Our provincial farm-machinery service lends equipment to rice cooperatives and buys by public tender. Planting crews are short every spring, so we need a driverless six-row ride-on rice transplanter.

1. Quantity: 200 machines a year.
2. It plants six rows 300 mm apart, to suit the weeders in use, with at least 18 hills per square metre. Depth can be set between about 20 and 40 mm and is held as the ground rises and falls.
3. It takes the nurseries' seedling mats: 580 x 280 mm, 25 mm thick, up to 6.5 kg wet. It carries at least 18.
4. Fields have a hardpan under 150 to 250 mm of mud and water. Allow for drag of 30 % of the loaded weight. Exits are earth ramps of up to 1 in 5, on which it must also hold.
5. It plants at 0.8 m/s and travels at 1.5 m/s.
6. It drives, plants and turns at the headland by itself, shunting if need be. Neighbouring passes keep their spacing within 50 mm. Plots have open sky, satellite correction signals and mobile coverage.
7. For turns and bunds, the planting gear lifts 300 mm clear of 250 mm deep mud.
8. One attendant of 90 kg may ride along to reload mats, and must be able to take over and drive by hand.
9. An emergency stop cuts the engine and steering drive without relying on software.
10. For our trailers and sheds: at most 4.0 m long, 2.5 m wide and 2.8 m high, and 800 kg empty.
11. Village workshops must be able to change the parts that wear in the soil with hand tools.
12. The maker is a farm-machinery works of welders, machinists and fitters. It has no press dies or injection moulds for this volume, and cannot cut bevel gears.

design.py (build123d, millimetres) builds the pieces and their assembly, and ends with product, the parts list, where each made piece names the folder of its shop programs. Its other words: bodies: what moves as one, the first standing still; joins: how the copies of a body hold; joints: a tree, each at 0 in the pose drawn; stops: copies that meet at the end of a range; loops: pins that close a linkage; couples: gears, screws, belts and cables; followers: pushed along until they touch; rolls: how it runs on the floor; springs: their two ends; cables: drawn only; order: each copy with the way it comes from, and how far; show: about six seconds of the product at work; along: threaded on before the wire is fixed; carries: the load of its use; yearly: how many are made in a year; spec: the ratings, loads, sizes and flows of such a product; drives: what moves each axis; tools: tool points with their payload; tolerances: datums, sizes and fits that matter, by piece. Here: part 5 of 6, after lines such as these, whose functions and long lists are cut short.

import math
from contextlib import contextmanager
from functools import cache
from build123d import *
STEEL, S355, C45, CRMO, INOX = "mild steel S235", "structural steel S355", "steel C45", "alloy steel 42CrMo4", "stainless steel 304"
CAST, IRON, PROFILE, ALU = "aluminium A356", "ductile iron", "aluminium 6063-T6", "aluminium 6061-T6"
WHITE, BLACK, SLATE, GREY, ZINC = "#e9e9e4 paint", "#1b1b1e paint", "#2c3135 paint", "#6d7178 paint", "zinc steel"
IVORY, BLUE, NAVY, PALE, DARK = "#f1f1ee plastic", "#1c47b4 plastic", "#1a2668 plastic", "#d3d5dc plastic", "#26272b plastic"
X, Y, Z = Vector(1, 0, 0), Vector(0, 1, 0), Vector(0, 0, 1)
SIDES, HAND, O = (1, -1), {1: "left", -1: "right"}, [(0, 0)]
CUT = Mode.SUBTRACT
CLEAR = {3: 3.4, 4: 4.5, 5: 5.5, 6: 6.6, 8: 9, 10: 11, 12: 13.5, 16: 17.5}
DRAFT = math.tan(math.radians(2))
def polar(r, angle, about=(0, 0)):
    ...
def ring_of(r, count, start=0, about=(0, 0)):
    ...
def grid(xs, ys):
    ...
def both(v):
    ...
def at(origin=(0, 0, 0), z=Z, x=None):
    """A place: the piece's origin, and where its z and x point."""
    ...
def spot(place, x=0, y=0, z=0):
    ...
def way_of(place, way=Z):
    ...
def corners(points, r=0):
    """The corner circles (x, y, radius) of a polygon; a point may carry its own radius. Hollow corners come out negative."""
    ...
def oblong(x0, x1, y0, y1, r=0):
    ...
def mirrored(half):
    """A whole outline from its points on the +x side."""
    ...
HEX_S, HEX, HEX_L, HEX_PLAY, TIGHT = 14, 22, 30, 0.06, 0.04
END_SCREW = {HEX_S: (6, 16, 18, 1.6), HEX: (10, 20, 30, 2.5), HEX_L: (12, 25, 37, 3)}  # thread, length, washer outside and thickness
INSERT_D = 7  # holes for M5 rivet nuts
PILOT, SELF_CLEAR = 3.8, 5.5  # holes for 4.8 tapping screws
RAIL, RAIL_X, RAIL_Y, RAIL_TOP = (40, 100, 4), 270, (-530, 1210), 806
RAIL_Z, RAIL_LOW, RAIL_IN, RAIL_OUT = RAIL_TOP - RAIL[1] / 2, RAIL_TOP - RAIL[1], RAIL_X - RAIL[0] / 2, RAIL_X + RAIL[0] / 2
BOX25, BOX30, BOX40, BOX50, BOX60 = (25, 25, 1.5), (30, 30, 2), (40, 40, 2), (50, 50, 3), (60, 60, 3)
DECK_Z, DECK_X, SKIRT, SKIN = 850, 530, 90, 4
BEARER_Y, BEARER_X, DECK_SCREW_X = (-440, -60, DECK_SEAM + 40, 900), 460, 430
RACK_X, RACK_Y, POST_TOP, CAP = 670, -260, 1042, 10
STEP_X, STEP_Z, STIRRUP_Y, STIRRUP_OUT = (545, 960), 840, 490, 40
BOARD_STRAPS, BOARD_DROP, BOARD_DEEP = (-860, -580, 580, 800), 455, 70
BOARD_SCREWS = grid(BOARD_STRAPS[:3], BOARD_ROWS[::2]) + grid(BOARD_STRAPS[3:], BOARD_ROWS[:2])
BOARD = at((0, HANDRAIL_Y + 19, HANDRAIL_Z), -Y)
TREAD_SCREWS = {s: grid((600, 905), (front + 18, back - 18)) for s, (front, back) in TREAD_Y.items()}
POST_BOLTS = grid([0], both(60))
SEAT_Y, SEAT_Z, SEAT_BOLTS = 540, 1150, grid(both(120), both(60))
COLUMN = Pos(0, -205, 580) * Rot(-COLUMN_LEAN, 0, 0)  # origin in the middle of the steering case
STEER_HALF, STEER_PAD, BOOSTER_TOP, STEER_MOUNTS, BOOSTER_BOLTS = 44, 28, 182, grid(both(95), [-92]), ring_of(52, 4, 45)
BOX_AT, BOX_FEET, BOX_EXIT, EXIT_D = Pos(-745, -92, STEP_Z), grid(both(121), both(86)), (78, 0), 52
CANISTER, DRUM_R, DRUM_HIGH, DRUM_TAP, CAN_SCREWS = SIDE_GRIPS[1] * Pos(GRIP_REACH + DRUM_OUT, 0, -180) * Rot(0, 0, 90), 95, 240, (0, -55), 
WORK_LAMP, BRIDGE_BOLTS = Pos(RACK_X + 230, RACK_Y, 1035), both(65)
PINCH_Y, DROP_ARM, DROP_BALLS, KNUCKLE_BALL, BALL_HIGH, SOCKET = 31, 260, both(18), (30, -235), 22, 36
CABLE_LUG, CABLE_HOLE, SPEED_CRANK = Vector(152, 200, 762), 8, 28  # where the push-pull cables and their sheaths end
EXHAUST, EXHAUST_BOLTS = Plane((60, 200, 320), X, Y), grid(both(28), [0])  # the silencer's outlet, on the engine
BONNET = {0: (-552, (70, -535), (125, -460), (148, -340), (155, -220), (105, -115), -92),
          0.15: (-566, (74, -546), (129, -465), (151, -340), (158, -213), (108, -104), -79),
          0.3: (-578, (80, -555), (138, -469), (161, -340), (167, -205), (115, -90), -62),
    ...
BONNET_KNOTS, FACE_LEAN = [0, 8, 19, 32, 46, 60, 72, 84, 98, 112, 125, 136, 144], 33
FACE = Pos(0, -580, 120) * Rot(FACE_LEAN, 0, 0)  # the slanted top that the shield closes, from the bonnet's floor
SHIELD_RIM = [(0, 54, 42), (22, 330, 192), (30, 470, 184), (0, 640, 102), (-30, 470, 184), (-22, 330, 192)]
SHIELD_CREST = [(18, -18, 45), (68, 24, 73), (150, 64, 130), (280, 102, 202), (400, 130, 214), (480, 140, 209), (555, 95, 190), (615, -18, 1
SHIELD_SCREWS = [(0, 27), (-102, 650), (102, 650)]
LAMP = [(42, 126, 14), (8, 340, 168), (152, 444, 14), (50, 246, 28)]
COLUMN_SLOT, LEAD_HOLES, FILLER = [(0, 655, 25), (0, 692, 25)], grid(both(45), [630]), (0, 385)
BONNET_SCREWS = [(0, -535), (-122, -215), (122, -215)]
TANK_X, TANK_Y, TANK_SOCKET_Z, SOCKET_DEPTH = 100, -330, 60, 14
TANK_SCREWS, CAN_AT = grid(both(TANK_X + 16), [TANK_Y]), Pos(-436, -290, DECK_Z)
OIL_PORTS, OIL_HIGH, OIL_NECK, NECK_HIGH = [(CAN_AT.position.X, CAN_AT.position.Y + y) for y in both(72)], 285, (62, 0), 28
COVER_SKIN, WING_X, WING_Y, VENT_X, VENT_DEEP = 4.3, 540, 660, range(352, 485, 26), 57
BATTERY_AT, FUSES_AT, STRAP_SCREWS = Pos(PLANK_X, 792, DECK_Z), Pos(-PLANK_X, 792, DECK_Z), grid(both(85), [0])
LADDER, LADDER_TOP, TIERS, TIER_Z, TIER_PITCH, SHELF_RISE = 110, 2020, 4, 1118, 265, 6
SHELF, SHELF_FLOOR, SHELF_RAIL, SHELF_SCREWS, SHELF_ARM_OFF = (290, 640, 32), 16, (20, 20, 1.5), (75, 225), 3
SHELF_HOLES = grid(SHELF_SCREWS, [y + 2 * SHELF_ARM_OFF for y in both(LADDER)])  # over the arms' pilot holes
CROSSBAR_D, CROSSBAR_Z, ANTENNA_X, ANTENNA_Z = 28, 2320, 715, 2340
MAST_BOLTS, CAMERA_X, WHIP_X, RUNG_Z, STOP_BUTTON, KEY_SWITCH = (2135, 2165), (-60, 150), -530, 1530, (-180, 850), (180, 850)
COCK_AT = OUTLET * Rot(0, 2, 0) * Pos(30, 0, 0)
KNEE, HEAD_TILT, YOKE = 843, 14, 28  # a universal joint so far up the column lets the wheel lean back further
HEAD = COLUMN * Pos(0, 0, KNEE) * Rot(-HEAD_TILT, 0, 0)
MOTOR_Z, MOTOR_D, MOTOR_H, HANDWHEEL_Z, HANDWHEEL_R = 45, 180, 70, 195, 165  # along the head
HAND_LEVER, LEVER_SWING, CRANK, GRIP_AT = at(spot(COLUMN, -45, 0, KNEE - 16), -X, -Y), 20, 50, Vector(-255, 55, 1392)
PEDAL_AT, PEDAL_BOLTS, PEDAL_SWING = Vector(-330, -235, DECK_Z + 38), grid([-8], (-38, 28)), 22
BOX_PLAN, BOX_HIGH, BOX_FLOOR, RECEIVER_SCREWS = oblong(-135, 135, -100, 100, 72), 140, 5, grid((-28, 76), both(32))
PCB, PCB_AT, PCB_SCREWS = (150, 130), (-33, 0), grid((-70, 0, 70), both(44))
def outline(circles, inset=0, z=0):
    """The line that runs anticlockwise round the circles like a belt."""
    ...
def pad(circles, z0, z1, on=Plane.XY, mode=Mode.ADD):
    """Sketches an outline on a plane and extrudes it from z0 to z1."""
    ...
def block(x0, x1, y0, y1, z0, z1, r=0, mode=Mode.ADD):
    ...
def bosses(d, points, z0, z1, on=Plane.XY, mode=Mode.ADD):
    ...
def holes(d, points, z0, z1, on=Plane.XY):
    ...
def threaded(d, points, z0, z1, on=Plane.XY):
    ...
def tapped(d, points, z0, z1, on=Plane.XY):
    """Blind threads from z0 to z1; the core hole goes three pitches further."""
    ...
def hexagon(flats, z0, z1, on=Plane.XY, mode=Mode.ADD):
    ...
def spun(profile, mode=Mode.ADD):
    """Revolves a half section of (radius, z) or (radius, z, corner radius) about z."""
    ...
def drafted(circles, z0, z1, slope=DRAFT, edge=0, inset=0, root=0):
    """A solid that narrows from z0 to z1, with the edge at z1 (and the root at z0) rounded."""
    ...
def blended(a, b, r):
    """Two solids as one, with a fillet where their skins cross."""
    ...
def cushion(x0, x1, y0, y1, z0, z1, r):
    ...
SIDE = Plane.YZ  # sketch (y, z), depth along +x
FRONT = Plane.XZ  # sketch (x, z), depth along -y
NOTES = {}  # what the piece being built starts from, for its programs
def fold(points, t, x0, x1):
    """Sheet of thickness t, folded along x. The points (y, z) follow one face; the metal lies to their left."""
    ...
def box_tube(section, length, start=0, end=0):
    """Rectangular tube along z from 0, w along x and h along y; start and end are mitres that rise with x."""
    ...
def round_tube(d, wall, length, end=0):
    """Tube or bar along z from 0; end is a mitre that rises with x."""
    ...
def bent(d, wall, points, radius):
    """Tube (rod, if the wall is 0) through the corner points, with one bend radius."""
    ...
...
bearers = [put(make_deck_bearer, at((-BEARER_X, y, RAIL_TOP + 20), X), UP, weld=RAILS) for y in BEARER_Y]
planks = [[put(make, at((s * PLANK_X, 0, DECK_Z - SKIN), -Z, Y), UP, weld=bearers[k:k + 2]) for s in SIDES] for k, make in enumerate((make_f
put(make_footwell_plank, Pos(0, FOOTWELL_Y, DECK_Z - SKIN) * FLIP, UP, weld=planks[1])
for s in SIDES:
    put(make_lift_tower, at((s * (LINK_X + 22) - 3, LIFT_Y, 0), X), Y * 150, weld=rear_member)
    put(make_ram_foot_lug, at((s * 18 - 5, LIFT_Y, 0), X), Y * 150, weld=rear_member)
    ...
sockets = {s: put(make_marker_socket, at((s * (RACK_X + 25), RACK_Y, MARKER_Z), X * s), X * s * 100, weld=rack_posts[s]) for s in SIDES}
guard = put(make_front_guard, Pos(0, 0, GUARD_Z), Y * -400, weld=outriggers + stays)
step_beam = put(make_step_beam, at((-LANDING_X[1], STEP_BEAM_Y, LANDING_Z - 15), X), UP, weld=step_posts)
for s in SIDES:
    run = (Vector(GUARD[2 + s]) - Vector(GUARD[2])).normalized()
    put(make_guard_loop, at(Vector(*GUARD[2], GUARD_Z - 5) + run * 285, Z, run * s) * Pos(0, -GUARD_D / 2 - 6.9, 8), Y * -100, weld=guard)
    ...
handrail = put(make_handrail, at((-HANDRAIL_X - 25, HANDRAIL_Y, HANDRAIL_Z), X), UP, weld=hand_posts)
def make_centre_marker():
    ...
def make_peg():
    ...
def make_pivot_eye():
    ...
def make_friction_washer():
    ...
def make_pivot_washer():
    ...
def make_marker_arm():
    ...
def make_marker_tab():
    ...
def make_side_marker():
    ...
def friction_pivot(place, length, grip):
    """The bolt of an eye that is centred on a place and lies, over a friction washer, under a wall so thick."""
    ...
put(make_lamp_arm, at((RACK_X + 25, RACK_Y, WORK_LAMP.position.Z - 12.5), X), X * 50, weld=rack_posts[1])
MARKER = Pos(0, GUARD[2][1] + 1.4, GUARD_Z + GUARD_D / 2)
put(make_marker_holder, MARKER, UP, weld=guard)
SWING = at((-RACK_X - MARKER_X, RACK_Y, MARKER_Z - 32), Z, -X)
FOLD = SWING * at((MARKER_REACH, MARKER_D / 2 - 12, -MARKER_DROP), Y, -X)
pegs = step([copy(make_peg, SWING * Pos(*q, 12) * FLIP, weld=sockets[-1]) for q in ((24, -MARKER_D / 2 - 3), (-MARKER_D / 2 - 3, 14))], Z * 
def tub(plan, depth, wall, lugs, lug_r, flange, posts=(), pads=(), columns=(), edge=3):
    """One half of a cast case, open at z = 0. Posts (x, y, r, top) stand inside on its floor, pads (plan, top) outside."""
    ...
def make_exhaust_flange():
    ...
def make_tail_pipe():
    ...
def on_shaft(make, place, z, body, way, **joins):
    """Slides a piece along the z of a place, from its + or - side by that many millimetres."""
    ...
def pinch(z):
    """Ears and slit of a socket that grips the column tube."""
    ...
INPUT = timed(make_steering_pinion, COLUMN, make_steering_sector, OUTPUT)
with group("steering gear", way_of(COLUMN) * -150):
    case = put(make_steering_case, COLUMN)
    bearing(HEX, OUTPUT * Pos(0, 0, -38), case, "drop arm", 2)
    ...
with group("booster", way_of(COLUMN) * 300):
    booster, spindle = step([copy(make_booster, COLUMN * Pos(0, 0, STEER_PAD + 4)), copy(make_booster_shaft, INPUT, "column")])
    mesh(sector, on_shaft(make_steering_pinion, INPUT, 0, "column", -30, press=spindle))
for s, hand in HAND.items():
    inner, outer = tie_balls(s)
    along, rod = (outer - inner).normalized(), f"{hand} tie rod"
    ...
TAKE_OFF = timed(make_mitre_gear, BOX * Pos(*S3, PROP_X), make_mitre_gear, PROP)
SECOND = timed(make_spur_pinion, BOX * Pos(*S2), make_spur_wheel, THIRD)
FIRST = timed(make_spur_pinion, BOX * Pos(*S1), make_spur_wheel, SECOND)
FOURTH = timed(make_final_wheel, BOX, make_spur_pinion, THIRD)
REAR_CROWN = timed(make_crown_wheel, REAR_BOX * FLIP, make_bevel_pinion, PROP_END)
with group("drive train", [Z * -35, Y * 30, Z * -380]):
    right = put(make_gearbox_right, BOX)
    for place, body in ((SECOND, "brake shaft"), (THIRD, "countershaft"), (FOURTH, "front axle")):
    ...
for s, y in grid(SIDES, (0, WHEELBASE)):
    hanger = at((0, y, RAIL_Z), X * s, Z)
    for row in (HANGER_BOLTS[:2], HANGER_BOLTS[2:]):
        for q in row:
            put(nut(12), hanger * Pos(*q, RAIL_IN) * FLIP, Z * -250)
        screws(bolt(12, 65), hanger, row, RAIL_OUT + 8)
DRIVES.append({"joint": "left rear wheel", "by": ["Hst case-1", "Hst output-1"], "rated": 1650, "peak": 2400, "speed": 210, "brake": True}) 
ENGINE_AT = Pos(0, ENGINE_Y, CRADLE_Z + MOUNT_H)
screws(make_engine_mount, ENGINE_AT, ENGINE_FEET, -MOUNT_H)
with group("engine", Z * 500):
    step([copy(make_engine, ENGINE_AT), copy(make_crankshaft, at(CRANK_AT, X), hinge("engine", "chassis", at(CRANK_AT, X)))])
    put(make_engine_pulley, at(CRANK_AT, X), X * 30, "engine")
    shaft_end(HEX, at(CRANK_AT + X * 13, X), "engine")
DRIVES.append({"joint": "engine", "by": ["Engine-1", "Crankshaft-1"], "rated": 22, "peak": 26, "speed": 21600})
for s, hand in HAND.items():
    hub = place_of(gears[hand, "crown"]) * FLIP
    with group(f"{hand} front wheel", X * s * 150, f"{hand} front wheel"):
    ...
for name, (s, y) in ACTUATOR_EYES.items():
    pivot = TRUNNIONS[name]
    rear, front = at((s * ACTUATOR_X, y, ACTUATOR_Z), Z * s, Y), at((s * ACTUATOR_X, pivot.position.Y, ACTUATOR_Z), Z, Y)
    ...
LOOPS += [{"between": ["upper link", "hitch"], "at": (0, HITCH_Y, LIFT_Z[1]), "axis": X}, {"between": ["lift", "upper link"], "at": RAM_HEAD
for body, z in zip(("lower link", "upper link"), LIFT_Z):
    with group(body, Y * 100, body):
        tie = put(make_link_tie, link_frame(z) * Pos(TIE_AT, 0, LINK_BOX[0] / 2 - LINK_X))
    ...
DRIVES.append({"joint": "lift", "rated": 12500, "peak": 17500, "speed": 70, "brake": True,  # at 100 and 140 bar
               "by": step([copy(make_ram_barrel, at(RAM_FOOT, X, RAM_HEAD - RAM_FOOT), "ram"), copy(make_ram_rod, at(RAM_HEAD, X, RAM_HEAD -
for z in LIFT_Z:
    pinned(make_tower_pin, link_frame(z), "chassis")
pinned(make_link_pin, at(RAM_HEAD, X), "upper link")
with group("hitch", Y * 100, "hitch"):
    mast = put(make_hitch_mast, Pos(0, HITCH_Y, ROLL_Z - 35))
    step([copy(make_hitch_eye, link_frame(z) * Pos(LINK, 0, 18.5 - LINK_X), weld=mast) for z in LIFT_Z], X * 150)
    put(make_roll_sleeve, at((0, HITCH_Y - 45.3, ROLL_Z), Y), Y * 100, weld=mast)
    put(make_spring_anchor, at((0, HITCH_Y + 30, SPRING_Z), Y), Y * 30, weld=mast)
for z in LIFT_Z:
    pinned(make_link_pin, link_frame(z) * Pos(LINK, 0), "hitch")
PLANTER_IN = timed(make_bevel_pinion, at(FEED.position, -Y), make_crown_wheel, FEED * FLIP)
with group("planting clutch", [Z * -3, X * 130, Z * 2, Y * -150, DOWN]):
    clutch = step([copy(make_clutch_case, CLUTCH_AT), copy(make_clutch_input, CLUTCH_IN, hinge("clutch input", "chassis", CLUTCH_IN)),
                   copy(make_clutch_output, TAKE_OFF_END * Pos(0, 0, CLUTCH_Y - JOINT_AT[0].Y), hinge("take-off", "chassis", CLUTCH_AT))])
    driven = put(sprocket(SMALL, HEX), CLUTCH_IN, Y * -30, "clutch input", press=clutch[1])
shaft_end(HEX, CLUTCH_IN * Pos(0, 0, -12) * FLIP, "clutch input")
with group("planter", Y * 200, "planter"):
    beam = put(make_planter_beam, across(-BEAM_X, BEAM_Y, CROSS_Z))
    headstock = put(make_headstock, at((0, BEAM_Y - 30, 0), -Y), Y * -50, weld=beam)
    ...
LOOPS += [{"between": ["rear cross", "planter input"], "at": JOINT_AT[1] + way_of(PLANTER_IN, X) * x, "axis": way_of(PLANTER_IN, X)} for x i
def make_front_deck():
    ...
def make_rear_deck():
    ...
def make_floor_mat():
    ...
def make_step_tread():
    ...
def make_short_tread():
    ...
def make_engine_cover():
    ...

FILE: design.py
@made(STEEL, BLACK)
def make_seat_bridge():
    high = SEAT_Z - COVER_SKIN - RAIL_TOP
    with BuildPart() as p:
        fold([(-RAIL_IN, high + 45), (-RAIL_IN, 70), (-200, 0), (200, 0), (RAIL_IN, 70), (RAIL_IN, high + 45)], 4, -85, 85)
        holes(CLEAR[8], [(y, x) for x, y in SEAT_BOLTS], 0, 4)
        holes(CLEAR[8], grid(BRIDGE_BOLTS, [high + 25]), -300, 300, FRONT)
    return p.part


@bought("low-back bucket seat, moulded foam on a steel pan with two foot rails", "#8e919c plastic", 5200, "foam")
def make_seat():
    rim = [(192, -175, 0, 112), (200, -90, 0, 140), (200, 0, 5, 200), (182, 85, 28, 262), (122, 146, 62, 288), (0, 170, 90, 296)]  # x, y, the way it faces, height
    rim += [(-x, y, 180 - a, high) for x, y, a, high in rim[-2::-1]]
    with BuildPart() as p:
        add(drafted(corners(mirrored([(205, -245, 90), (190, 160, 150)])), 40, 120, 0, 42, root=20))
        add(Solid.make_loft([Pos(x, y, 48) * Rot(0, 0, a) * Rot(0, 10, 0) * (FRONT * outline([(0, 24, 22), (0, high - 76, 28)])) for x, y, a, high in rim]))
        for s in SIDES:
            block(s * 120 - 20, s * 120 + 20, -80, 80, 0, 4, 5)
            block(s * 120 - 20, s * 120 + 20, -35, 35, 4, 45, 5)
        holes(CLEAR[8], SEAT_BOLTS, 0, 4)
    return p.part


def rounded(body, planes, r):
    """Rounds the edges that lie on the planes."""
    return body.fillet(r, [e for e in body.edges() if any(all(abs(on.to_local_coords(e @ u).Z) < 0.01 for u in (0, 0.4, 1)) for on in planes)])


@cache
def bonnet_body(inset):
    """Lofted through sections that fan out from the deck to the face; each moves in by the wall, as it leans there."""
    def point(share, x, y):
        return Vector(x, y, share * (FACE.position.Z + (y - FACE.position.Y) * math.tan(math.radians(FACE_LEAN))))

    rings = [[point(share, *q) for q in mirrored([(0, nose), *flank, (0, back)])] for share, (nose, *flank, back) in BONNET.items()]
    lines = [Edge.make_spline(ring, periodic=True, parameters=BONNET_KNOTS) for ring in rings]
    sections = [Wire([line]) for line in lines]
    if inset:
        skin, sections = Solid.make_loft(sections).faces().sort_by(SortBy.AREA)[-1], []
        knots = list(range(0, BONNET_KNOTS[-1] + 1, 3))
        for ring, line in zip(rings, lines):
            up, moved = (ring[3] - ring[0]).cross(ring[6] - ring[0]).normalized(), []
            for knot in knots[:-1]:
                place = Vector(line.geom_adaptor().Value(knot))
                out = line.tangent_at(place).cross(up)
                moved.append(place - out * (inset / out.dot(skin.normal_at(place))))
            sections.append(Wire([Edge.make_spline(moved, periodic=True, parameters=knots)]))
    ends = Plane(FACE).offset(-inset), Plane(FLIP).offset(-inset)
    body = Solid.make_loft(sections).split(ends[0], Keep.BOTTOM)
    return rounded(body.split(ends[1], Keep.BOTTOM) if inset else body, ends, 8 - inset)


@made("HDPE", IVORY)
def make_bonnet():
    with BuildPart() as p:
        hollow(bonnet_body, SKIN)
        holes(INSERT_D, BONNET_SCREWS, 0, SKIN)
        holes(SELF_CLEAR, TANK_SCREWS, 0, SKIN)
        holes(INSERT_D, SHIELD_SCREWS, -SKIN, 0, Plane(FACE))
        window(oblong(-50, 50, 110, 195, 30), -SKIN, 0, Plane(FLIP))
        window([(0, 90, 40), (10, 320, 132), (10, 490, 132), (0, 672, 45), (-10, 490, 132), (-10, 320, 132)], -SKIN, 0, Plane(FACE))
    return p.part


@cache
def dome(lift):
    """The shield's crown as a solid, with its skin moved outward by lift."""
    crest = Edge.make_spline([Vector(row) for row in SHIELD_CREST], parameters=[row[0] for row in SHIELD_CREST])

    def skin(a, b):
        along, high, half = crest.position_at(a)
        return Vector(half * b, along, high - (high + 24) * (0.55 * b ** 2 + 0.45 * b ** 4))

    def moved(a, b):
        normal = (skin(a, b + 0.001) - skin(a, b - 0.001)).cross(skin(min(a + 0.001, 1), b) - skin(max(a - 0.001, 0), b)).normalized()
        return skin(a, b) + normal * lift
    face = Face.make_surface_from_array_of_points([[moved(i / 28, j / 8) for j in range(-8, 9)] for i in range(29)], tol=0.02)
    return Solid.extrude(face, Z * -200).split(Plane.XY, Keep.TOP)


def lamp_plan(side):
    return [(side * x, y, r) for x, y, r in LAMP][::side]


@made("ASA", BLUE)
def make_shield():
    with BuildPart() as p:
        pad(SHIELD_RIM, 0, 3)
        add(dome(0))
        add(dome(-3), mode=CUT)
        NOTES.update(room=dome(-3), wall=3, rim=SHIELD_RIM)
        holes(SELF_CLEAR, SHIELD_SCREWS, 0, 3)
        window(COLUMN_SLOT, 0, 3)
        for hole in LEAD_HOLES:
            window([(*hole, 11)], 0, 3)
        window([(*FILLER, 34)], 95, 140)
        for s in SIDES:
            window(lamp_plan(s), 8, 125)
    return p.part


def headlamp(side):
    """A lens that laps over the shield, on a body that goes through it."""
    def prism(inset, z):
        return Solid.extrude(Face(outline(lamp_plan(side), inset, z)), Z * 150)
    add((dome(4) & prism(-6, 4)) - dome(0.19))
    add((dome(2) & prism(1, 6)) - dome(-22))


@bought("LED headlamp 12 V 18 W, left", "#cfdcec chrome", 520, "PC")
def make_left_headlamp():
    with BuildPart() as p:
        headlamp(1)
    return p.part


@bought("LED headlamp 12 V 18 W, right", "#cfdcec chrome", 520, "PC")
def make_right_headlamp():
    with BuildPart() as p:
        headlamp(-1)
    return p.part


@made("HDPE", "#e4dfc4 plastic")
def make_fuel_tank():
    def body(inset):
        top = [tuple(spot(FACE, 0, along, -8))[1:] for along in (480, 180)]
        side = corners([(top[1][0], SKIN), (-245, SKIN), (-135, 350), *top], 24)
        halves = [SIDE * drafted(side, 0, s * (TANK_X - inset), edge=16 - inset, inset=inset) for s in SIDES]
        whole = blended(halves[0].fuse(halves[1]).clean(), FACE * drafted([(*FILLER, 24)], -30, 130 - inset, 0, 7 - inset, inset), 2 + inset)
        # Two blind sockets take the inserts, so that no screw passes the wetted wall
        return (whole - [SIDE * drafted([(TANK_Y, TANK_SOCKET_Z, INSERT_D / 2 + inset)], s * TANK_X, s * (TANK_X - SOCKET_DEPTH - inset), 0, inset) for s in SIDES]).solid()
    with BuildPart() as p:
        hollow(body, SKIN)
        holes(14, O, -6, 1, Plane(COCK_AT))
        window([(*FILLER, 16)], 130 - SKIN, 130, Plane(FACE))
    return p.part


@bought("knurled brass heat-set insert M5 x 12 for a 7 hole", "brass", 2, "brass", threads=threads(5, O, 0, -12))
def make_tank_insert():
    with BuildPart() as p:
        turned([(INSERT_D + TIGHT, -12, 0)], [(5, -12, 0)], 0)  # without its knurl, which melts 0.3 into the socket
    return p.part


@made(S355, BLACK)
def make_tank_bracket():
    with BuildPart() as p:
        fold([(TANK_X, TANK_SOCKET_Z + 8), (TANK_X, 0), (TANK_X + 26, 0)], 2, -20, 20)
        holes(PILOT, [(0, TANK_X + 16)], 0, 2)
        holes(CLEAR[5], [(0, TANK_SOCKET_Z - SKIN)], -TANK_X - 2, -TANK_X, FRONT)
    return p.part


@bought("push-in fuel cock with strainer and NBR bushing for a 14 hole, 6 barb", "black rubber", 25, "rubber NBR")
def make_fuel_cock():
    with BuildPart() as p:
        turned([(14, -10, 0.5), (20, 0.5, 3), (13, 3, 18), (6, 18, 30)], [(4, -10, 30)], 0)
        block(5, 18, -1.5, 1.5, 5, 16)
    return p.part


@bought("vented screw-on fuel cap for a 48 neck", "#20223c plastic", 30, "HDPE")
def make_fuel_cap():
    with BuildPart() as p:
        spun([(24, 0), (24, -18), (29, -18), (29, 6, 5), (0, 6), (0, 0)])
    return p.part


def with_neck(body, place, high, inset):
    return blended(body, drafted([(*place, 24)], high - 20, high + NECK_HIGH - inset, 0, 7 - inset, inset), 2 + inset)

@made("HDPE", IVORY)
def make_oil_tank():
    plan = corners(mirrored([(92, -52), (106, -38), (106, 38), (92, 52)]), 14)

    def body(inset):
        halves = [drafted(plan, OIL_HIGH / 2, z, DRAFT / 2, 9 - inset, inset) for z in (inset, OIL_HIGH - inset)]
        return with_neck(halves[0].fuse(halves[1]).clean(), OIL_NECK, OIL_HIGH, inset)

    with BuildPart() as p:  # 5 litres for the HST, the booster and the lift
        hollow(body, SKIN)
        NOTES.update(parting=OIL_HIGH / 2)
        holes(INSERT_D, CAN_SCREWS, 0, SKIN)
        holes(22, [(y - CAN_AT.position.Y, 0) for _, y in OIL_PORTS], 0, SKIN)
        holes(25, [OIL_NECK], OIL_HIGH + NECK_HIGH - SKIN, OIL_HIGH + NECK_HIGH)
    return p.part


@bought("push-in tank barb 10 with NBR bushing for a 22 hole", "black rubber", 18, "rubber NBR")
def make_tank_barb():
    with BuildPart() as p:
        turned([(22, -10, 0), (27, 0, 3), (12, 3, 28)], [(8, -10, 28)], 0)
    return p.part


@bought("screw-on breather cap for a 48 neck", IVORY, 30, "HDPE")
def make_breather_cap():
    with BuildPart() as p:
        add(make_fuel_cap())
    return p.part


@made("HDPE", IVORY)
def make_canister():
    with BuildPart() as p:  # water to wet the mats and rinse the claws
        hollow(lambda inset: drafted([(0, 0, DRUM_R)], inset, DRUM_HIGH - inset, 0, 14 - inset, inset, 9 - inset), 3)
        holes(INSERT_D, CAN_SCREWS, 0, 3)
        holes(25, O, DRUM_HIGH - 3, DRUM_HIGH)
        holes(14, [DRUM_TAP], 0, 3)
    return p.part


@bought("push-in drain tap with EPDM bushing for a 14 hole", IVORY, 12, "rubber EPDM")
def make_drum_tap():
    with BuildPart() as p:
        add(make_fuel_cock())
    return p.part


@bought("hole plug 25", IVORY, 4, "LDPE")
def make_can_plug():
    with BuildPart() as p:
        spun([(10.5, 0), (10.5, -8), (12.5, -8), (12.5, 0), (17, 0), (17, 3, 2), (0, 3), (0, 0)])
    return p.part


@made("ASA", "#2a252d plastic")
def make_back_board():
    plan = corners([(-962, 18), (-925, -BOARD_DROP), (640, -BOARD_DROP), (690, -190), (885, -190), (885, 18)], 40)

    def form(inset):
        """A deep panel that keeps the planter's spray off the steps, with sunk fields to stiffen it."""
        panel = drafted(plan, 0, BOARD_DEEP - inset, 0.1, 22 - inset, inset)
        fields = [drafted(oblong(x0, x1, y0, y1, 35), BOARD_DEEP + 1 - inset, BOARD_DEEP - 12 - inset, 1, 10 + inset, -0.41 * inset)
                  for x0, x1 in ((-820, -620), (-540, -20), (20, 540)) for y0, y1 in ((-190, -40), (50 - BOARD_DROP, -230))]
        panel = panel.cut(*fields).solid()
        return panel.fillet(18 - inset, [e for wire in panel.faces().sort_by()[-1].inner_wires() for e in wire.edges()])

    with BuildPart() as p:
        add(form(0))
        add(form(SKIN), mode=CUT)
        NOTES.update(room=form(SKIN), wall=SKIN)
        holes(CLEAR[6] + 1.4, BOARD_SCREWS, BOARD_DEEP - SKIN, BOARD_DEEP)
    return p.part


@made(S355, SLATE)
def make_ladder_plate():
    with BuildPart() as p:
        block(-25, 25, -LADDER - 25, LADDER + 25, 0, CAP, 10)
        holes(CLEAR[10], POST_BOLTS, 0, CAP)
    return p.part


@made(S355, SLATE)
def make_ladder_tube():
    with BuildPart() as p:
        box_tube((25, 25, 2), LADDER_TOP - POST_TOP - 3 * CAP)
    return p.part


@made(STEEL, SLATE)
def make_ladder_rung():
    with BuildPart() as p:
        block(-LADDER - 5, LADDER + 5, -15, 15, 0, 3, 4)
        holes(CLEAR[5], grid(both(37.5), [0]), 0, 3)  # for the terminal
    return p.part


@made(S355, SLATE)
def make_shelf_arm():
    with BuildPart() as p:
        fold([(-12, 0), (12, 0), (12, 36)], 2, 0, 280)
        pad(corners([(0, 36), (280, 14), (280, 36)]), -20, 0, FRONT, CUT)
        holes(PILOT, grid(SHELF_SCREWS, [-SHELF_ARM_OFF]), 0, 2)
    return p.part


@made(STEEL, SLATE)
def make_shelf_rail():
    with BuildPart() as p:  # the mat leans on it
        box_tube(SHELF_RAIL, SHELF[1] - 100)
    return p.part


@made("ASA", IVORY)
def make_shelf():
    wide, long, high = SHELF
    inner = SHELF_RAIL[0] + 1

    def form(inset):
        """A low bed that steps up to a stop at each end, with fluting along it and two troughs that lie on the arms."""
        side = corners(mirrored([(long / 2 + 3, -20, 5), (long / 2 - 3, high, 8), (long / 2 - 25, high, 8), (long / 2 - 32, SHELF_FLOOR, 3)]))
        flanks = [Plane(at((x, 0, 0), (s, 0, 0.12))).offset(-inset) for x, s in ((inner, -1), (inner + wide, 1))]
        tray = Solid.extrude(SIDE * Face(outline(side, inset)), X * (inner + wide + 10))
        for plane in (*flanks, Plane(FLIP).offset(1.5 * inset)):
            tray = tray.split(plane, Keep.BOTTOM)
        tray = tray.fillet(6.5 - inset, [e for e in tray.edges() if (e @ 0.5).Z > 0.01 and any(all(abs(on.to_local_coords(e @ u).Z) < 0.01 for u in (0, 1)) for on in flanks)])
        flutes = [(oblong(inner + x - 19, inner + x + 19, y0, y1, 18), SHELF_FLOOR - 7) for x in range(49, wide, 64) for y0, y1 in ((-266, -150), (-70, 70), (150, 266))]
        troughs = [(oblong(SHELF_SCREWS[0] - 30, inner + wide - 24, y - 26, y + 26, 25), 3) for y in both(LADDER)]
        tray = tray.cut(*[drafted(plan, SHELF_FLOOR + 1 - inset, floor - inset, 1, 3 + inset, -0.41 * inset) for plan, floor in flutes + troughs]).solid()
        return tray.fillet(6.5 - inset, [e for face in tray.faces().filter_by(Plane.XY) if face.center().Z > 10 for wire in face.inner_wires() for e in wire.edges()])

    with BuildPart() as p:
        add(form(0))
        add(form(3), mode=CUT)
        NOTES.update(room=form(3), wall=3)
        holes(SELF_CLEAR, SHELF_HOLES, 0, 3)
    return p.part


@bought("LED work lamp 12 V 12 W", DARK, 380, "aluminium", threads=threads(8, O, 0, 14))
def make_work_lamp():
    with BuildPart() as p:
        add(cushion(-42, 42, -28, 28, 6, 72, 10))
        bosses(24, O, 0, 8)
        block(-34, 34, -29, -26, 16, 62, mode=CUT)
        tapped(8, O, 0, 14)
    return p.part


@made(STEEL, "#3a3d44 paint")
def make_crossbar():
    high = CROSSBAR_Z - LADDER_TOP - CAP
    with BuildPart() as p:
        bent(CROSSBAR_D, 2, [(-RACK_X, 0, 0), (-RACK_X, 0, high), (RACK_X, 0, high), (RACK_X, 0, 0)], 110)
        holes(CLEAR[6], grid([0], [z - LADDER_TOP - CAP for z in MAST_BOLTS]), -700, 700, SIDE)
        holes(CLEAR[6], grid(CAMERA_X, [high]), -20, 20, FRONT)
        holes(CLEAR[6], [(WHIP_X, 0)], high - 20, high + 20)
    return p.part


@bought("mat of rice seedlings 580 x 270", "#4c6a22 plastic", 6500, "soil and seedlings", prop=True)
def make_seedling_mat():
    with BuildPart() as p:
        block(16, 277, -285, 285, 0, 25, 15)
        for y in range(-270, 271, 30):
            pad(corners([(y - 14, 25), (y + 14, 25), (y + 3, 105), (y - 3, 105)]), 26, 267, SIDE)
    return p.part


DECK = Pos(0, 0, DECK_Z - SKIRT)
ON_DECK = Pos(0, 0, DECK_Z)
with group("front deck", way_of(COLUMN) * 900):
    put(make_front_deck, DECK)
    with group("bonnet", UP):
        bonnet = put(make_bonnet, ON_DECK)
        rivet_nuts(ON_DECK * Rot(0, 180, 0), BONNET_SCREWS, bonnet)
        rivet_nuts(ON_DECK * FACE, SHIELD_SCREWS, bonnet)
    under(cap_screw(5, 12), ON_DECK, BONNET_SCREWS, -SKIN)
    with group("fuel tank", [Y * 36, Z * 600]):
        tank = put(make_fuel_tank, ON_DECK)
        for s in SIDES:
            socket = ON_DECK * at((s * TANK_X, TANK_Y, TANK_SOCKET_Z), X * s)
            on_shaft(make_tank_insert, socket, 0, None, 20, press=tank)
            put(make_tank_bracket, ON_DECK * Pos(0, TANK_Y, SKIN) * Rot(0, 0, -90 * s), X * 20 * s)
            screws(cap_screw(5, 12), socket, O, 2)
        on_shaft(make_fuel_cock, ON_DECK * COCK_AT, 0, None, 20, press=tank)
    under(tapping_screw(16), ON_DECK, TANK_SCREWS, -SKIN)
    OIL_TANK = CAN_AT * Rot(0, 0, 90)
    with group("oil tank", UP):
        can = put(make_oil_tank, OIL_TANK)
        rivet_nuts(OIL_TANK * FLIP, CAN_SCREWS, can)
        step([copy(make_tank_barb, ON_DECK * Pos(*port) * FLIP, press=can) for port in OIL_PORTS], Z * -20)
        put(make_breather_cap, OIL_TANK * Pos(*OIL_NECK, OIL_HIGH + NECK_HIGH), Z * 30, press=can)  # it screws on; the moulded thread is left out
    under(cap_screw(5, 12), OIL_TANK, CAN_SCREWS, -SKIN)
put(make_rear_deck, DECK, [Z * 420, Y * -80, Z * 400])
screws(tapping_screw(16), ON_DECK, grid(both(DECK_SCREW_X), BEARER_Y))
with group("shield", way_of(FACE) * 200):
    shield = put(make_shield, ON_DECK * FACE)
    for make in (make_left_headlamp, make_right_headlamp):
        put(make, ON_DECK * FACE, way_of(FACE) * 150, glue=shield)  # polyurethane bead
screws(cap_screw(5, 12), ON_DECK * FACE, SHIELD_SCREWS, 3)
put(make_fuel_cap, ON_DECK * FACE * Pos(*FILLER, 130), way_of(FACE) * 40, press=tank)  # it screws on; the moulded thread is left out
put(make_centre_marker, MARKER, Z * 40)
screws(bolt(6, 12), MARKER * FRONT.location, [(0, 16)], 16)
for s in SIDES:
    put(make_floor_mat, Pos(s * 365, 0, DECK_Z), UP, glue=["Front deck-1", "Rear deck-1"])
    put(make_short_tread if s > 0 else make_step_tread, Pos(s * sum(STEP_X) / 2, 0, STEP_Z), Z * 100)
    screws(tapping_screw(13), Pos(0, 0, STEP_Z), [(s * x, y) for x, y in TREAD_SCREWS[s]], 4)
with group("canister", UP):
    can = put(make_canister, CANISTER)
    rivet_nuts(CANISTER * FLIP, CAN_SCREWS, can)
    on_shaft(make_can_plug, CANISTER, DRUM_HIGH, None, 20, press=can)
    on_shaft(make_drum_tap, CANISTER * Pos(*DRUM_TAP) * FLIP, -0.5, None, 20, press=can)
under(cap_screw(5, 12), CANISTER, CAN_SCREWS, -4)

for s in SIDES:
    rack = Pos(s * RACK_X, RACK_Y, 0) * Rot(0, 0, 90 - 90 * s)
    with group(f"rack {s}", UP):
        foot = put(make_ladder_plate, rack * Pos(0, 0, POST_TOP + CAP))
        tubes = [put(make_ladder_tube, rack * Pos(0, y, POST_TOP + 2 * CAP), UP, weld=foot) for y in both(LADDER)]
        put(make_ladder_plate, rack * Pos(0, 0, LADDER_TOP - CAP), UP, weld=tubes)
        put(make_ladder_rung, rack * at((12.5, 0, RUNG_Z), X), X * s * 50, weld=tubes)
        tiers = [rack * Pos(12.5, 0, TIER_Z + k * TIER_PITCH) * Rot(0, -SHELF_RISE, 0) for k in range(TIERS)]
        for tier in tiers:
            for y, tube in zip(both(LADDER), tubes):
                put(make_shelf_arm, tier * Pos(0, y + SHELF_ARM_OFF, 0) * FLIP, X * s * 50, weld=tube)
            put(make_shelf_rail, rack * at((12.5 + SHELF_RAIL[0] / 2, 50 - SHELF[1] / 2, tier.position.Z + 28), Y), X * s * 50, weld=tubes)
        for tier in tiers:
            put(make_shelf, tier, [Z * 15, X * s * 320 + Z * 40])
            screws(tapping_screw(13), tier, SHELF_HOLES, 3, reach=70)
    through(10, 35, rack, POST_BOLTS, POST_TOP + 2 * CAP, POST_TOP)
put(make_seedling_mat, tiers[0] * Pos(14, 0, SHELF_FLOOR), [Z * 40, X * -400 + Z * 40], rests=f"Shelf-{TIERS + 1}")
with group("crossbar", UP):
    crossbar = put(make_crossbar, Pos(0, RACK_Y, LADDER_TOP + CAP))
    for s in SIDES:
        put(make_post_cap, Pos(s * RACK_X, RACK_Y, LADDER_TOP), DOWN, weld=crossbar)
for s in SIDES:
    through(10, 35, Pos(s * RACK_X, RACK_Y, 0), POST_BOLTS, LADDER_TOP + CAP, LADDER_TOP - CAP)
# The side marker swings forward, and its pointer folds up under the arm; friction washers keep both where they are set.
rub = on_shaft(make_friction_washer, SWING, 10, None, -40)
with group("side marker", Z * -60, "marker arm"):
    eye = put(make_pivot_eye, SWING)
    arm = put(make_marker_arm, SWING * at((12, 0, 0), X), X * -30, weld=eye)
    hinge("marker arm", "chassis", SWING, (0, 90), holds_by=[rub, eye])
    tab = on_shaft(make_marker_tab, FOLD, 12, None, 30, weld=arm)
    peg = put(make_peg, FOLD * Pos(-8, -16, 12) * FLIP, way_of(FOLD) * -30, weld=tab)
    rub = on_shaft(make_friction_washer, FOLD, 10, None, -40)
    with group("marker pointer", way_of(FOLD) * -50, "marker pointer"):
        eye = put(make_pivot_eye, FOLD)
        pointer = put(make_side_marker, FOLD * at((0, -12, 0), -Y), Z * -30, weld=eye)
    hinge("marker pointer", "marker arm", FOLD, (0, 90), holds_by=[rub, eye])
    friction_pivot(FOLD, 40, 4)
friction_pivot(SWING, 80, BOX40[1])
STOPS += [{"joint": joint, "at": angle, "between": pair} for joint, angle, pair in (
    ("marker arm", 0, [arm, pegs[0]]), ("marker arm", 90, [arm, pegs[1]]), ("marker pointer", 0, [pointer, peg]), ("marker pointer", 90, [pointer, arm]))]
put(make_work_lamp, WORK_LAMP, X * 150)
under(bolt(8, 35), WORK_LAMP, O, -25)


# ================================================================ driver's place and guidance kit
@made(STEEL, BLACK)
def make_column_tube():
    with BuildPart() as p:
        round_tube(42, 2, KNEE - BOOSTER_TOP, HEAD_TILT / 2)
        NOTES.update(fit=True)
    return p.part


@made(STEEL, BLACK)
def make_column_head():
    with BuildPart() as p:
        round_tube(42, 2, MOTOR_Z, HEAD_TILT / 2)
        NOTES.update(fit=True)
    return p.part


@made(CRMO, "blackened steel")
def make_column_shaft():
    with BuildPart() as p:
        shaft(HEX_S, BOOSTER_TOP - 10, KNEE - 12)
    return p.part


@made(CRMO, "blackened steel")
def make_wheel_shaft():
    with BuildPart() as p:
        shaft(HEX_S, 12, HANDWHEEL_Z - 35.5, [1])
    return p.part


COLUMN_JOINT = "universal joint DIN 808, 24 x 56, 14 hexagon bores"


@bought(COLUMN_JOINT, "steel", 55)
def make_column_yoke():
    with BuildPart() as p:
        pad([(0, 0, 5), (-5, -12, 0), (5, -12, 0)], -12, 12, SIDE)
        block(-7, 7, -6, 6, -10, 6, mode=CUT)
        bosses(24, O, -YOKE, -10)
        bosses(24, O, -YOKE, 10, mode=Mode.INTERSECT)
        holes(6.06, O, -12, 12, SIDE)
        hexagon(HEX_S - TIGHT, -YOKE, -12, mode=CUT)
    return p.part


@bought(COLUMN_JOINT, "steel", 15)
def make_column_cross():
    with BuildPart() as p:
        for on in (SIDE, FRONT):
            bosses(6, O, -11, 11, on)
        block(-6.9, 6.9, -6.9, 6.9, -4, 4, 3)
    return p.part


STEER_MOTOR = "hollow direct-drive steering motor 12 V 50 W, 7 N m, with driver and encoder, CAN"


@bought(STEER_MOTOR, "#303136 paint", 3800, "aluminium", threads=threads(6, [(PINCH_Y, -20)], -1, -12, SIDE))
def make_steering_stator():
    r = MOTOR_D / 2
    with BuildPart() as p:
        spun([(21, 0), (21, -30), (27, -30), (27, -6), (r - 22, -6, 10), (r, 22, 16), (r, MOTOR_H, 8), (35.1, MOTOR_H), (35.1, 58), (60.1, 58), (60.1, 22), (17, 22), (17, 0)])
        pinch(-20)
        holes(7, ring_of(r - 14, 6), MOTOR_H - 3, MOTOR_H)
    return p.part


@bought(STEER_MOTOR, "blackened steel", 2200)
def make_steering_rotor():
    with BuildPart() as p:
        turned([(120, 22.1, 57.9), (70, 57.9, MOTOR_H + 8)])
        hex_bore(HEX_S, 0, MOTOR_H + 8)
    return p.part


@bought(STEER_MOTOR, "#585c68 plastic", 600, "PC-ABS")
def make_steering_driver():
    with BuildPart() as p:  # its bowl-shaped cover stands in front of the motor
        with Locations(Pos(0, -104, -52) * Rot(10, 0, 0)):
            add(Solid.revolve(FRONT * Face(outline(corners([(0, 0), (58, 0, 20), (96, 48, 50), (98, 84, 6), (70, 104, 40), (0, 108)]))), 360, Axis.Z))
        holes(MOTOR_D, O, -6, 120)
        holes(70, O, -80, 0)
    return p.part


SPINNER = Rot(0, 0, 152) * Pos(HANDWHEEL_R, 0)


@bought("three-spoke steering wheel 355, 14 hexagon bore", "black plastic", 1100, "PP")
def make_handwheel():
    with BuildPart() as p:
        spun(grid((HANDWHEEL_R - 13, HANDWHEEL_R + 13), [-13]) + grid((HANDWHEEL_R + 13, HANDWHEEL_R - 13), [13]))
        fillet(p.edges().filter_by(GeomType.CIRCLE), 11)
        spun([(0, MOTOR_Z + MOTOR_H + 8 - HANDWHEEL_Z), (33, MOTOR_Z + MOTOR_H + 8 - HANDWHEEL_Z), (46, -35, 5), (0, -35)])
        for a in (30, 150, 270):
            hub, rim = Vector(*polar(25, a), -56), Vector(*polar(HANDWHEEL_R, a), -2)
            add(Solid.make_cone(13, 9, (rim - hub).length, Plane(at(hub, rim - hub, -Z))))
        hex_bore(HEX_S, -80, 0)
    return p.part


@bought("steering wheel palm grip with band clamp", "#232f86 plastic", 180, "PP")
def make_spinner_knob():
    with BuildPart() as p:
        block(-18, 18, -20, 20, -1, 22, 6)
        add(drafted(oblong(-38, 38, -44, 44, 24), 44, 16, 0.55, 6))
        add(drafted(oblong(-38, 38, -44, 44, 24), 44, 98, 0.16, 10))
        add(SPINNER.inverse() * make_handwheel(), mode=CUT)
    return p.part


LEVER_GRIP = "control grip with raise, lower and plant buttons, for a 14 lever"


@bought(LEVER_GRIP, "#c8321e plastic", 110, "TPE")
def make_lever_grip():
    with BuildPart() as p:
        spun([(0, 0), (15, 0, 4), (29, 45, 60), (31, 92), (0, 92)])
        holes(14, O, 0, 70)
    return p.part


@bought(LEVER_GRIP, "#6d7178 plastic", 90, "PA6")
def make_grip_head():
    with BuildPart() as p:
        spun([(0, 92), (31, 92), (34, 160, 26), (0, 160)])
        bosses(14, [(-12, 126), (12, 126), (0, 106)], -36, -20, FRONT)
    return p.part


@made(STEEL, BLACK)
def make_lever_stud():
    with BuildPart() as p:
        turned([(22, -24, -12)])
        threaded(8, O, -24, -12)
    return p.part


@made(STEEL, BLACK)
def make_column_lug():
    with BuildPart() as p:
        pad([(-45, -38, 10), (-21, -24, 0), (-21, 2, 0), (-28, 2, 0)], 0, 4)
        holes(CABLE_HOLE, [(-45, -38)], 0, 4)
    return p.part


@made(S355, SLATE)
def make_hand_lever():
    foot = GRIP_AT - HAND_LEVER.position
    with BuildPart() as p:
        bent(14, 0, [(9, 0, 19.1), (-60, 0, 19.1), foot - Z * 36, foot + Z * 70], 25)
    return p.part


@made(S355, SLATE)
def make_cable_crank():
    with BuildPart() as p:
        pad([(CRANK, 0, 7), (12, 9, 0), (12, -9, 0)], 0, 5)
        holes(5, [(CRANK, 0)], 0, 5)
    return p.part


@made(S355, ZINC)
def make_pedal_bracket():
    high = PEDAL_AT.Z - DECK_Z
    with BuildPart() as p:
        fold([(-16, high + 16), (-16, 0), (24, 0)], 4, -55, 65)
        holes(CLEAR[6], [(y, -x) for x, y in PEDAL_BOLTS], 0, 4)
        holes(CABLE_HOLE, [(CRANK, 0)], 0, 4)
        holes(8.2, [(0, high)], 0, 20, FRONT)
    return p.part


PEDAL_TIP = (85, 165)


@made(S355, SLATE)
def make_pedal_arm():
    with BuildPart() as p:
        bent(18, 0, [(0, 0, 12), (0, 0, PEDAL_TIP[1] - 60), (0, *PEDAL_TIP)], 45)
    return p.part


@made(S355, SLATE)
def make_pedal_pad():
    with BuildPart() as p:
        block(-40, 40, -28, 28, 0, 4, 10)
        holes(9, grid(both(25), both(13)), 0, 4)
    return p.part


@bought("10 inch guidance terminal 12 V 15 W, IP65, with sun hood", DARK, 1500, "PC-ABS", threads=threads(5, grid(both(37.5), [0]), 0, 10))
def make_terminal():
    with BuildPart() as p:
        add(drafted(oblong(-93, 93, -112, 112, 20), 30, 0, 0.25, 8))
        add(drafted(oblong(-93, 93, -112, 112, 20), 30, 46, edge=4))
        pad(corners([(-60, 44), (104, 44), (104, 90, 6), (40, 90, 30)]), -86, 86, SIDE)  # sun hood
        block(-82, 82, -78, 100, 44, 95, 4, CUT)
        bosses(14, grid(range(-60, 61, 30), [-94]), 45, 48)  # keys
        for x, (y0, y1) in grid(range(-60, 61, 15), ((24, 92), (-58, -24))):
            block(x - 2, x + 2, y0, y1, -9, 0)  # cooling ribs
        bosses(18, grid(range(-45, 46, 30), [-80]), -16, 0)  # capped sockets
        tapped(5, grid(both(37.5), [0]), 0, 10)
    return p.part


@bought("starter battery U1, 12 V 33 Ah, AGM, with a 60 A terminal fuse", DARK, 10500, "lead")
def make_battery():
    with BuildPart() as p:
        block(-65, 65, -98, 98, 0, 155, 6)
        bosses(16, grid([-38], both(74)), 155, 165)
    return p.part


@made(STEEL, ZINC)
def make_battery_tray():
    with BuildPart() as p:
        fold([(-103, 25), (-103, 0), (103, 0), (103, 25)], 2, -98, 98)
        holes(SELF_CLEAR, STRAP_SCREWS, 0, 2)
    return p.part


@made(STEEL, ZINC)
def make_battery_clamp():
    with BuildPart() as p:
        fold([(40, 0), (70, 0), (70, 155), (98, 155)], 2, -40, 40)
        holes(SELF_CLEAR, [STRAP_SCREWS[1][::-1]], 150, 160)
    return p.part


@bought("fuse and relay box 12 V: fuses 30 A and 20 A, 40 A drive relay, start and ignition relays", DARK, 420, "PA6")
def make_fuse_box():
    with BuildPart() as p:
        block(-97, 97, -20, 20, 0, 4, 8)
        block(-68, 68, -45, 45, 0, 60, 8)
        holes(SELF_CLEAR, STRAP_SCREWS, 0, 4)
    return p.part


STOP = "latching stop button 22 mm, two normally closed contacts, 10 A, IP67"


@bought(STOP, "#c8321e plastic", 35, "PA6", threads=threads(22, O, 0, -20, male=True, pitch=1.5))
def make_stop_button():
    with BuildPart() as p:
        spun([(0, -20), (11, -20), (11, 0), (15, 0), (15, 10), (8, 10), (8, 18), (20, 18), (20, 32, 7), (0, 32)])
    return p.part


@bought(STOP, DARK, 45, "PA6", threads=threads(22, O, -COVER_SKIN, -22, pitch=1.5))
def make_stop_contacts():
    with BuildPart() as p:
        block(-15, 15, -20, 20, -48, -COVER_SKIN, 3)
        holes(22, O, -22, 0)
    return p.part


@made("aluminium 5052-H32", "#7a849e paint")
def make_controller_floor():
    with BuildPart() as p:  # its apron shields the harness under the step
        fold([(-118, -90), (-118, 0), (112, 0)], BOX_FLOOR, -145, 145)
        pad(corners([(-145, 20), (-145, -45, 60), (-110, -90, 30), (110, -90, 30), (145, -45, 60), (145, 20)]), -200, 200, FRONT, Mode.INTERSECT)
        holes(CLEAR[6], BOX_FEET, 0, BOX_FLOOR)
        holes(EXIT_D, [BOX_EXIT], 0, BOX_FLOOR)
        NOTES.update(blank=p.part)
        threaded(3, [(PCB_AT[0] + x, y) for x, y in PCB_SCREWS], 0, BOX_FLOOR)
    return p.part


@made(CAST, "#66708a paint")
def make_controller_case():
    with BuildPart() as p:
        tub(BOX_PLAN, BOX_HIGH - 3, 5, BOX_FEET, 9, 12, [], [(oblong(-38, 84, -41, 41, 10), BOX_HIGH)], edge=33)
        holes(CLEAR[6], BOX_FEET, 0, 12)
        threaded(4, RECEIVER_SCREWS, BOX_HIGH - 9, BOX_HIGH)
        holes(8, [(-60, 0)], BOX_HIGH - 9, BOX_HIGH)
    return p.part


@made("FR4", "green plastic")
def make_controller_board():
    with BuildPart() as p:
        block(*both(PCB[0] / 2), *both(PCB[1] / 2), 0, 1.6, 3)
        holes(3.2, PCB_SCREWS, 0, 1.6)
    return p.part


KEY = "key switch 22 mm, off, run and start, 10 A, IP67"


@bought(KEY, "chrome", 60, "zinc", threads=threads(22, O, 0, -20, male=True, pitch=1.5))
def make_key_switch():
    with BuildPart() as p:
        spun([(0, -20), (11, -20), (11, 0), (15, 0), (15, 10, 2), (0, 10)])
        block(-11, 11, -1.5, 1.5, 10, 32, 1)
    return p.part


@bought(KEY, DARK, 45, "PA6", threads=threads(22, O, -COVER_SKIN, -22, pitch=1.5))
def make_key_contacts():
    with BuildPart() as p:
        add(make_stop_contacts())
    return p.part


@bought("hexagon standoff M3 x 10, male and female", "brass", 2, "brass", threads=threads(3, O, 0, -4.5, male=True) + threads(3, O, 10, 3))
def make_standoff():
    with BuildPart() as p:
        hexagon(5.5, 0, 10)
        bosses(3, O, -4.5, 0)
        holes(3, O, 3, 10)
    return p.part


@bought("harness bush for a 52 hole, potted", "black rubber", 12, "rubber EPDM")
def make_harness_bush():
    with BuildPart() as p:
        turned([(EXIT_D + 8, -10, -7), (EXIT_D, -7, 3)], [(EXIT_D - 5, -10, 3)])
    return p.part


@bought("dual-antenna RTK receiver with inertial unit and 5G modem, 12 V 8 W", "#7a849e paint", 750, "aluminium")
def make_receiver():
    with BuildPart() as p:
        block(-36, 84, -40, 40, 0, 4, 8)
        add(drafted(oblong(-20, 68, -58, 58, 40), 0, 62, edge=10))
        holes(CLEAR[4], RECEIVER_SCREWS, 0, 4)
    return p.part


@made(STEEL, ZINC)
def make_antenna_bracket():
    reach = ANTENNA_X - RACK_X - CROSSBAR_D / 2
    with BuildPart() as p:
        fold([(-28, 0), (reach, 0), (reach, ANTENNA_Z - MAST_BOLTS[0] + 15)], 4, -28, 28)
        holes(16.5, O, 0, 4)
        holes(CLEAR[6], [(0, ANTENNA_Z - z) for z in MAST_BOLTS], -40, 0, FRONT)
    return p.part


UNC, UNC_PITCH = 15.875, 25.4 / 11  # 5/8-11 UNC survey thread


@bought("multi-band GNSS survey antenna, 5/8-11 UNC, TNC", IVORY, 450, "ASA", threads=threads(UNC, O, 0, 20, pitch=UNC_PITCH))
def make_antenna():
    with BuildPart() as p:
        spun([(0, 0), (20, 0), (22, 14), (74, 26), (77, 28), (77, 36, 3), (42, 58, 70), (0, 58)])
        holes(UNC, O, 0, 20)
    return p.part


@bought("hexagon bolt 5/8-11 UNC x 3/4", ZINC, 68, threads=threads(UNC, O, 0, -19, male=True, pitch=UNC_PITCH))
def make_antenna_bolt():
    with BuildPart() as p:
        hexagon(23.8, 0, 10)
        bosses(UNC, O, -19, 0)
    return p.part


def ball_camera():
    bosses(30, O, 0, 16)
    with Locations((0, 0, 56)):
        Sphere(50)
    holes(40, O, 92, 110)
    tapped(6, O, 0, 14)


FRONT_CAMERA, REAR_CAMERA = "ball camera 12 V 4 W, IP67, white", "ball camera 12 V 4 W, IP67, black"


@bought(FRONT_CAMERA, IVORY, 480, "PC", threads=threads(6, O, 0, 14))
def make_front_camera():
    with BuildPart() as p:
        ball_camera()
    return p.part


@bought(FRONT_CAMERA, "black plastic", 25, "glass")
def make_camera_lens():
    with BuildPart() as p:
        spun([(0, 92), (20, 92), (20, 101), (9, 105), (0, 105)])
    return p.part


@bought(REAR_CAMERA, DARK, 500, "PC", threads=threads(6, O, 0, 14))
def make_rear_camera():
    with BuildPart() as p:
        ball_camera()
    return p.part


@bought("5G whip aerial with M6 stud", "black plastic", 40, "TPE", threads=threads(6, O, -20, -37, male=True))
def make_whip_aerial():
    with BuildPart() as p:
        spun([(0, -37), (3, -37), (3, 0), (10, 0), (10, 14), (5, 30), (3.5, 165, 3), (0, 165)])
    return p.part


with group("tail pipe", [Y * 3, Z * 600]):
    put(make_tail_pipe, ENGINE_AT * Pos(EXHAUST.origin), Y * 20, weld=put(make_exhaust_flange, ENGINE_AT * EXHAUST.location))
screws(bolt(8, 16), ENGINE_AT * EXHAUST.location, EXHAUST_BOLTS, 6)
with group("seat bridge", Z * 400):
    bridge = put(make_seat_bridge, at((0, SEAT_Y, SEAT_Z - COVER_SKIN), -Z, Y))
    step([copy(make_weld_nut, Pos(x, SEAT_Y + y, SEAT_Z - COVER_SKIN - 4) * FLIP, weld=bridge) for x, y in SEAT_BOLTS], Z * -30)
for s in SIDES:
    foot = at((0, SEAT_Y, RAIL_Z + 25), X * s, Z)
    under(nut(8), foot, grid([0], BRIDGE_BOLTS), RAIL_IN - 4, reach=[Z * 100])
    screws(bolt(8, 55), foot, grid([0], BRIDGE_BOLTS), RAIL_OUT)
put(make_battery_tray, BATTERY_AT, UP)
on_shaft(make_battery, BATTERY_AT, 2, None, 150)
for s in SIDES:
    put(make_battery_clamp, BATTERY_AT * at((0, 0, 159), -Z, Y * s), Z * 200)
screws(tapping_screw(16), BATTERY_AT, STRAP_SCREWS, 4)
put(make_fuse_box, FUSES_AT, UP)
screws(tapping_screw(16), FUSES_AT, STRAP_SCREWS, 4)
with group("engine cover", [Z * 305, Y * -70, Z * 220, X * -1700]):
    put(make_engine_cover, ON_DECK)
    for place, head, contacts in ((STOP_BUTTON, make_stop_button, make_stop_contacts), (KEY_SWITCH, make_key_switch, make_key_contacts)):
        put(head, Pos(*place, SEAT_Z + 0.15), Z * 30)
        put(contacts, Pos(*place, SEAT_Z), Z * -30)

put(make_seat, Pos(0, SEAT_Y, SEAT_Z), UP)
screws(bolt(8, 20), Pos(0, SEAT_Y, SEAT_Z), SEAT_BOLTS, 4)

LOWER_YOKE = INPUT * Pos(0, 0, KNEE)
LOWER_YOKE = max((LOWER_YOKE * Rot(0, 0, a) for a in range(0, 360, 60)), key=lambda place: way_of(place, X).Y)
WHEEL_SHAFT = at(HEAD.position, way_of(HEAD), way_of(LOWER_YOKE, X).cross(way_of(HEAD)))
hinge("column cross", "handwheel", at(HEAD.position, way_of(WHEEL_SHAFT, X)), both(2 * HEAD_TILT + 1))
LOOPS += [{"between": ["column cross", "column"], "at": spot(LOWER_YOKE, x), "axis": way_of(LOWER_YOKE, X)} for x in both(9)]
with group("column shaft", way_of(COLUMN) * 850, "column"):
    bar = put(make_column_shaft, INPUT, press=spindle)
    _, _, upper_yoke = step([copy(make_column_yoke, LOWER_YOKE, press=bar),
                             copy(make_column_cross, at(HEAD.position, way_of(WHEEL_SHAFT, X).cross(way_of(LOWER_YOKE, X)), way_of(WHEEL_SHAFT, X)), "column cross"),
                             copy(make_column_yoke, WHEEL_SHAFT * FLIP, "handwheel")], way_of(COLUMN) * 30)
with group("column tube", way_of(COLUMN) * 720):
    column = put(make_column_tube, COLUMN * Pos(0, 0, BOOSTER_TOP) * Rot(0, 0, -90), clamp=booster)
    head = put(make_column_head, HEAD * at((0, 0, MOTOR_Z), -Z, -Y), way_of(HEAD) * 30, weld=column)
    put(make_lever_stud, HAND_LEVER, X * -30, weld=column)
    put(make_column_lug, COLUMN * Pos(0, 0, KNEE - 57), X * -30, weld=column)
screws(cap_screw(6, 25), COLUMN * SIDE.location, [(PINCH_Y, BOOSTER_TOP + 30)], 12, reach=[X * 65, Y * -340])
on_shaft(make_friction_washer, HAND_LEVER, -12, None, 20)
with group("hand lever", X * -40, hinge("hand lever", "chassis", HAND_LEVER, both(LEVER_SWING))):
    eye = put(make_pivot_eye, HAND_LEVER)
    crank = put(make_cable_crank, HAND_LEVER * Pos(0, 0, -2.5), Y * -20, weld=eye)
    bar = put(make_hand_lever, Pos(HAND_LEVER.position), Z * 20, weld=eye)
    step([copy(make_lever_grip, Pos(GRIP_AT), press=bar), copy(make_grip_head, Pos(GRIP_AT))], Z * 80)
on_shaft(make_pivot_washer, HAND_LEVER, 10, None, 20)
screws(bolt(8, 35), HAND_LEVER, O, 12)
couple("hand lever", "speed lever", LEVER_SWING / 36, crank, "Speed lever-1", cable=True)
with group("wheel shaft", way_of(HEAD) * 100, "handwheel"):
    on_shaft(collar(HEX_S), WHEEL_SHAFT * FLIP, -MOTOR_Z - 22.1, None, -120, clamp=put(make_wheel_shaft, WHEEL_SHAFT, press=upper_yoke))
MOTOR = HEAD * Pos(0, 0, MOTOR_Z)
motor = step([copy(make_steering_stator, MOTOR, clamp=head), copy(make_steering_rotor, WHEEL_SHAFT * Pos(0, 0, MOTOR_Z), "handwheel"), copy(make_steering_driver, MOTOR)], way_of(HEAD) * 160)
DRIVES.append({"joint": "handwheel", "by": motor[:2], "rated": 7, "peak": 13, "speed": 600})
screws(cap_screw(6, 25), MOTOR * SIDE.location, [(PINCH_Y, -20)], 12, reach=130)
on_shaft(make_handwheel, WHEEL_SHAFT, HANDWHEEL_Z, "handwheel", 60)
shaft_end(HEX_S, WHEEL_SHAFT * Pos(0, 0, HANDWHEEL_Z - 35), "handwheel")
on_shaft(make_spinner_knob, WHEEL_SHAFT * SPINNER, HANDWHEEL_Z, "handwheel", 30, clamp="Handwheel-1")

PEDAL, PEDAL_FOOT = at(PEDAL_AT, X), Pos(PEDAL_AT.X, PEDAL_AT.Y, DECK_Z)
put(make_pedal_bracket, PEDAL_FOOT * Rot(0, 0, 90), UP)
through(6, 20, PEDAL_FOOT, PEDAL_BOLTS, 4, -SKIN - 2, nut_reach=[Z * -25, Y * -130, Z * -300])
on_shaft(make_friction_washer, PEDAL, 10, None, -20)
with group("brake pedal", UP, hinge("brake pedal", "chassis", PEDAL, (0, PEDAL_SWING))):
    eye = put(make_pivot_eye, PEDAL)
    crank = put(make_cable_crank, PEDAL * Pos(0, 0, -2.5), Y * 20, weld=eye)
    put(make_pedal_pad, Pos(PEDAL_AT) * at((0, *PEDAL_TIP), (0, PEDAL_TIP[0], 60)), Z * 20, weld=put(make_pedal_arm, Pos(PEDAL_AT), Z * 20, weld=eye))
friction_pivot(PEDAL, 40, 4)
couple("brake pedal", "brake lever", -1, crank, "Brake lever-1", cable=True)

on_shaft(make_back_board, BOARD, -BOARD_DEEP, None, -50)
screws(bolt(6, 20), BOARD, BOARD_SCREWS, 4, reach=70)
under(end_washer(HEX_S), BOARD, BOARD_SCREWS, -SKIN, reach=BOARD_DEEP + 20)
under(nut(6), BOARD, BOARD_SCREWS, -SKIN - END_SCREW[HEX_S][3], reach=BOARD_DEEP + 20)

IN_BOX = BOX_AT * Pos(0, 0, BOX_FLOOR)
with group("controller", [Z * 2, X * -400]):
    floor = put(make_controller_floor, BOX_AT)
    screws(make_standoff, IN_BOX * Pos(*PCB_AT), PCB_SCREWS)
    put(make_controller_board, IN_BOX * Pos(*PCB_AT, 10), Z * 20)
    screws(cap_screw(3, 6), IN_BOX * Pos(*PCB_AT), PCB_SCREWS, 11.6)
    put(make_controller_case, IN_BOX, UP)
    put(make_receiver, IN_BOX * Pos(0, 0, BOX_HIGH), Z * 20)
    screws(cap_screw(4, 10), IN_BOX, RECEIVER_SCREWS, BOX_HIGH + 4)
screws(cap_screw(6, 30), IN_BOX, BOX_FEET, 12, reach=165)
under(nut(6), BOX_AT, BOX_FEET, -2, reach=150)
put(make_harness_bush, IN_BOX * Pos(*BOX_EXIT), Z * -150, press=floor)
RUNG = at((-12.5 - RACK_X, RACK_Y, RUNG_Z), X)
put(make_terminal, RUNG, X * 120)
under(cap_screw(5, 10), RUNG, grid(both(37.5), [0]), -3)
for s in SIDES:
    with group(f"antenna {s}", X * s * 80):
        top = Pos(s * ANTENNA_X, RACK_Y, ANTENNA_Z)
        put(make_antenna_bracket, top * at(z=-Z, x=Y * -s))
        put(make_antenna, top, Z * 30)
        under(make_antenna_bolt, top, O, -4)
    through(6, 40, at((s * RACK_X, RACK_Y, 0), X * s, Z), grid(MAST_BOLTS, [0]), CROSSBAR_D / 2 + 4, -CROSSBAR_D / 2)
for x, way, parts in zip(CAMERA_X, (-Y, Y), ((make_front_camera, make_camera_lens), (make_rear_camera,))):
    foot = at(Vector(x, RACK_Y, CROSSBAR_Z) + way * CROSSBAR_D / 2, way)
    step([copy(make, foot) for make in parts], way * 30)
    under(bolt(6, 40), foot, O, -CROSSBAR_D)
screws(make_whip_aerial, Pos(WHIP_X, RACK_Y, CROSSBAR_Z), O, CROSSBAR_D / 2)
under(nut(6), Pos(WHIP_X, RACK_Y, CROSSBAR_Z), O, -CROSSBAR_D / 2)
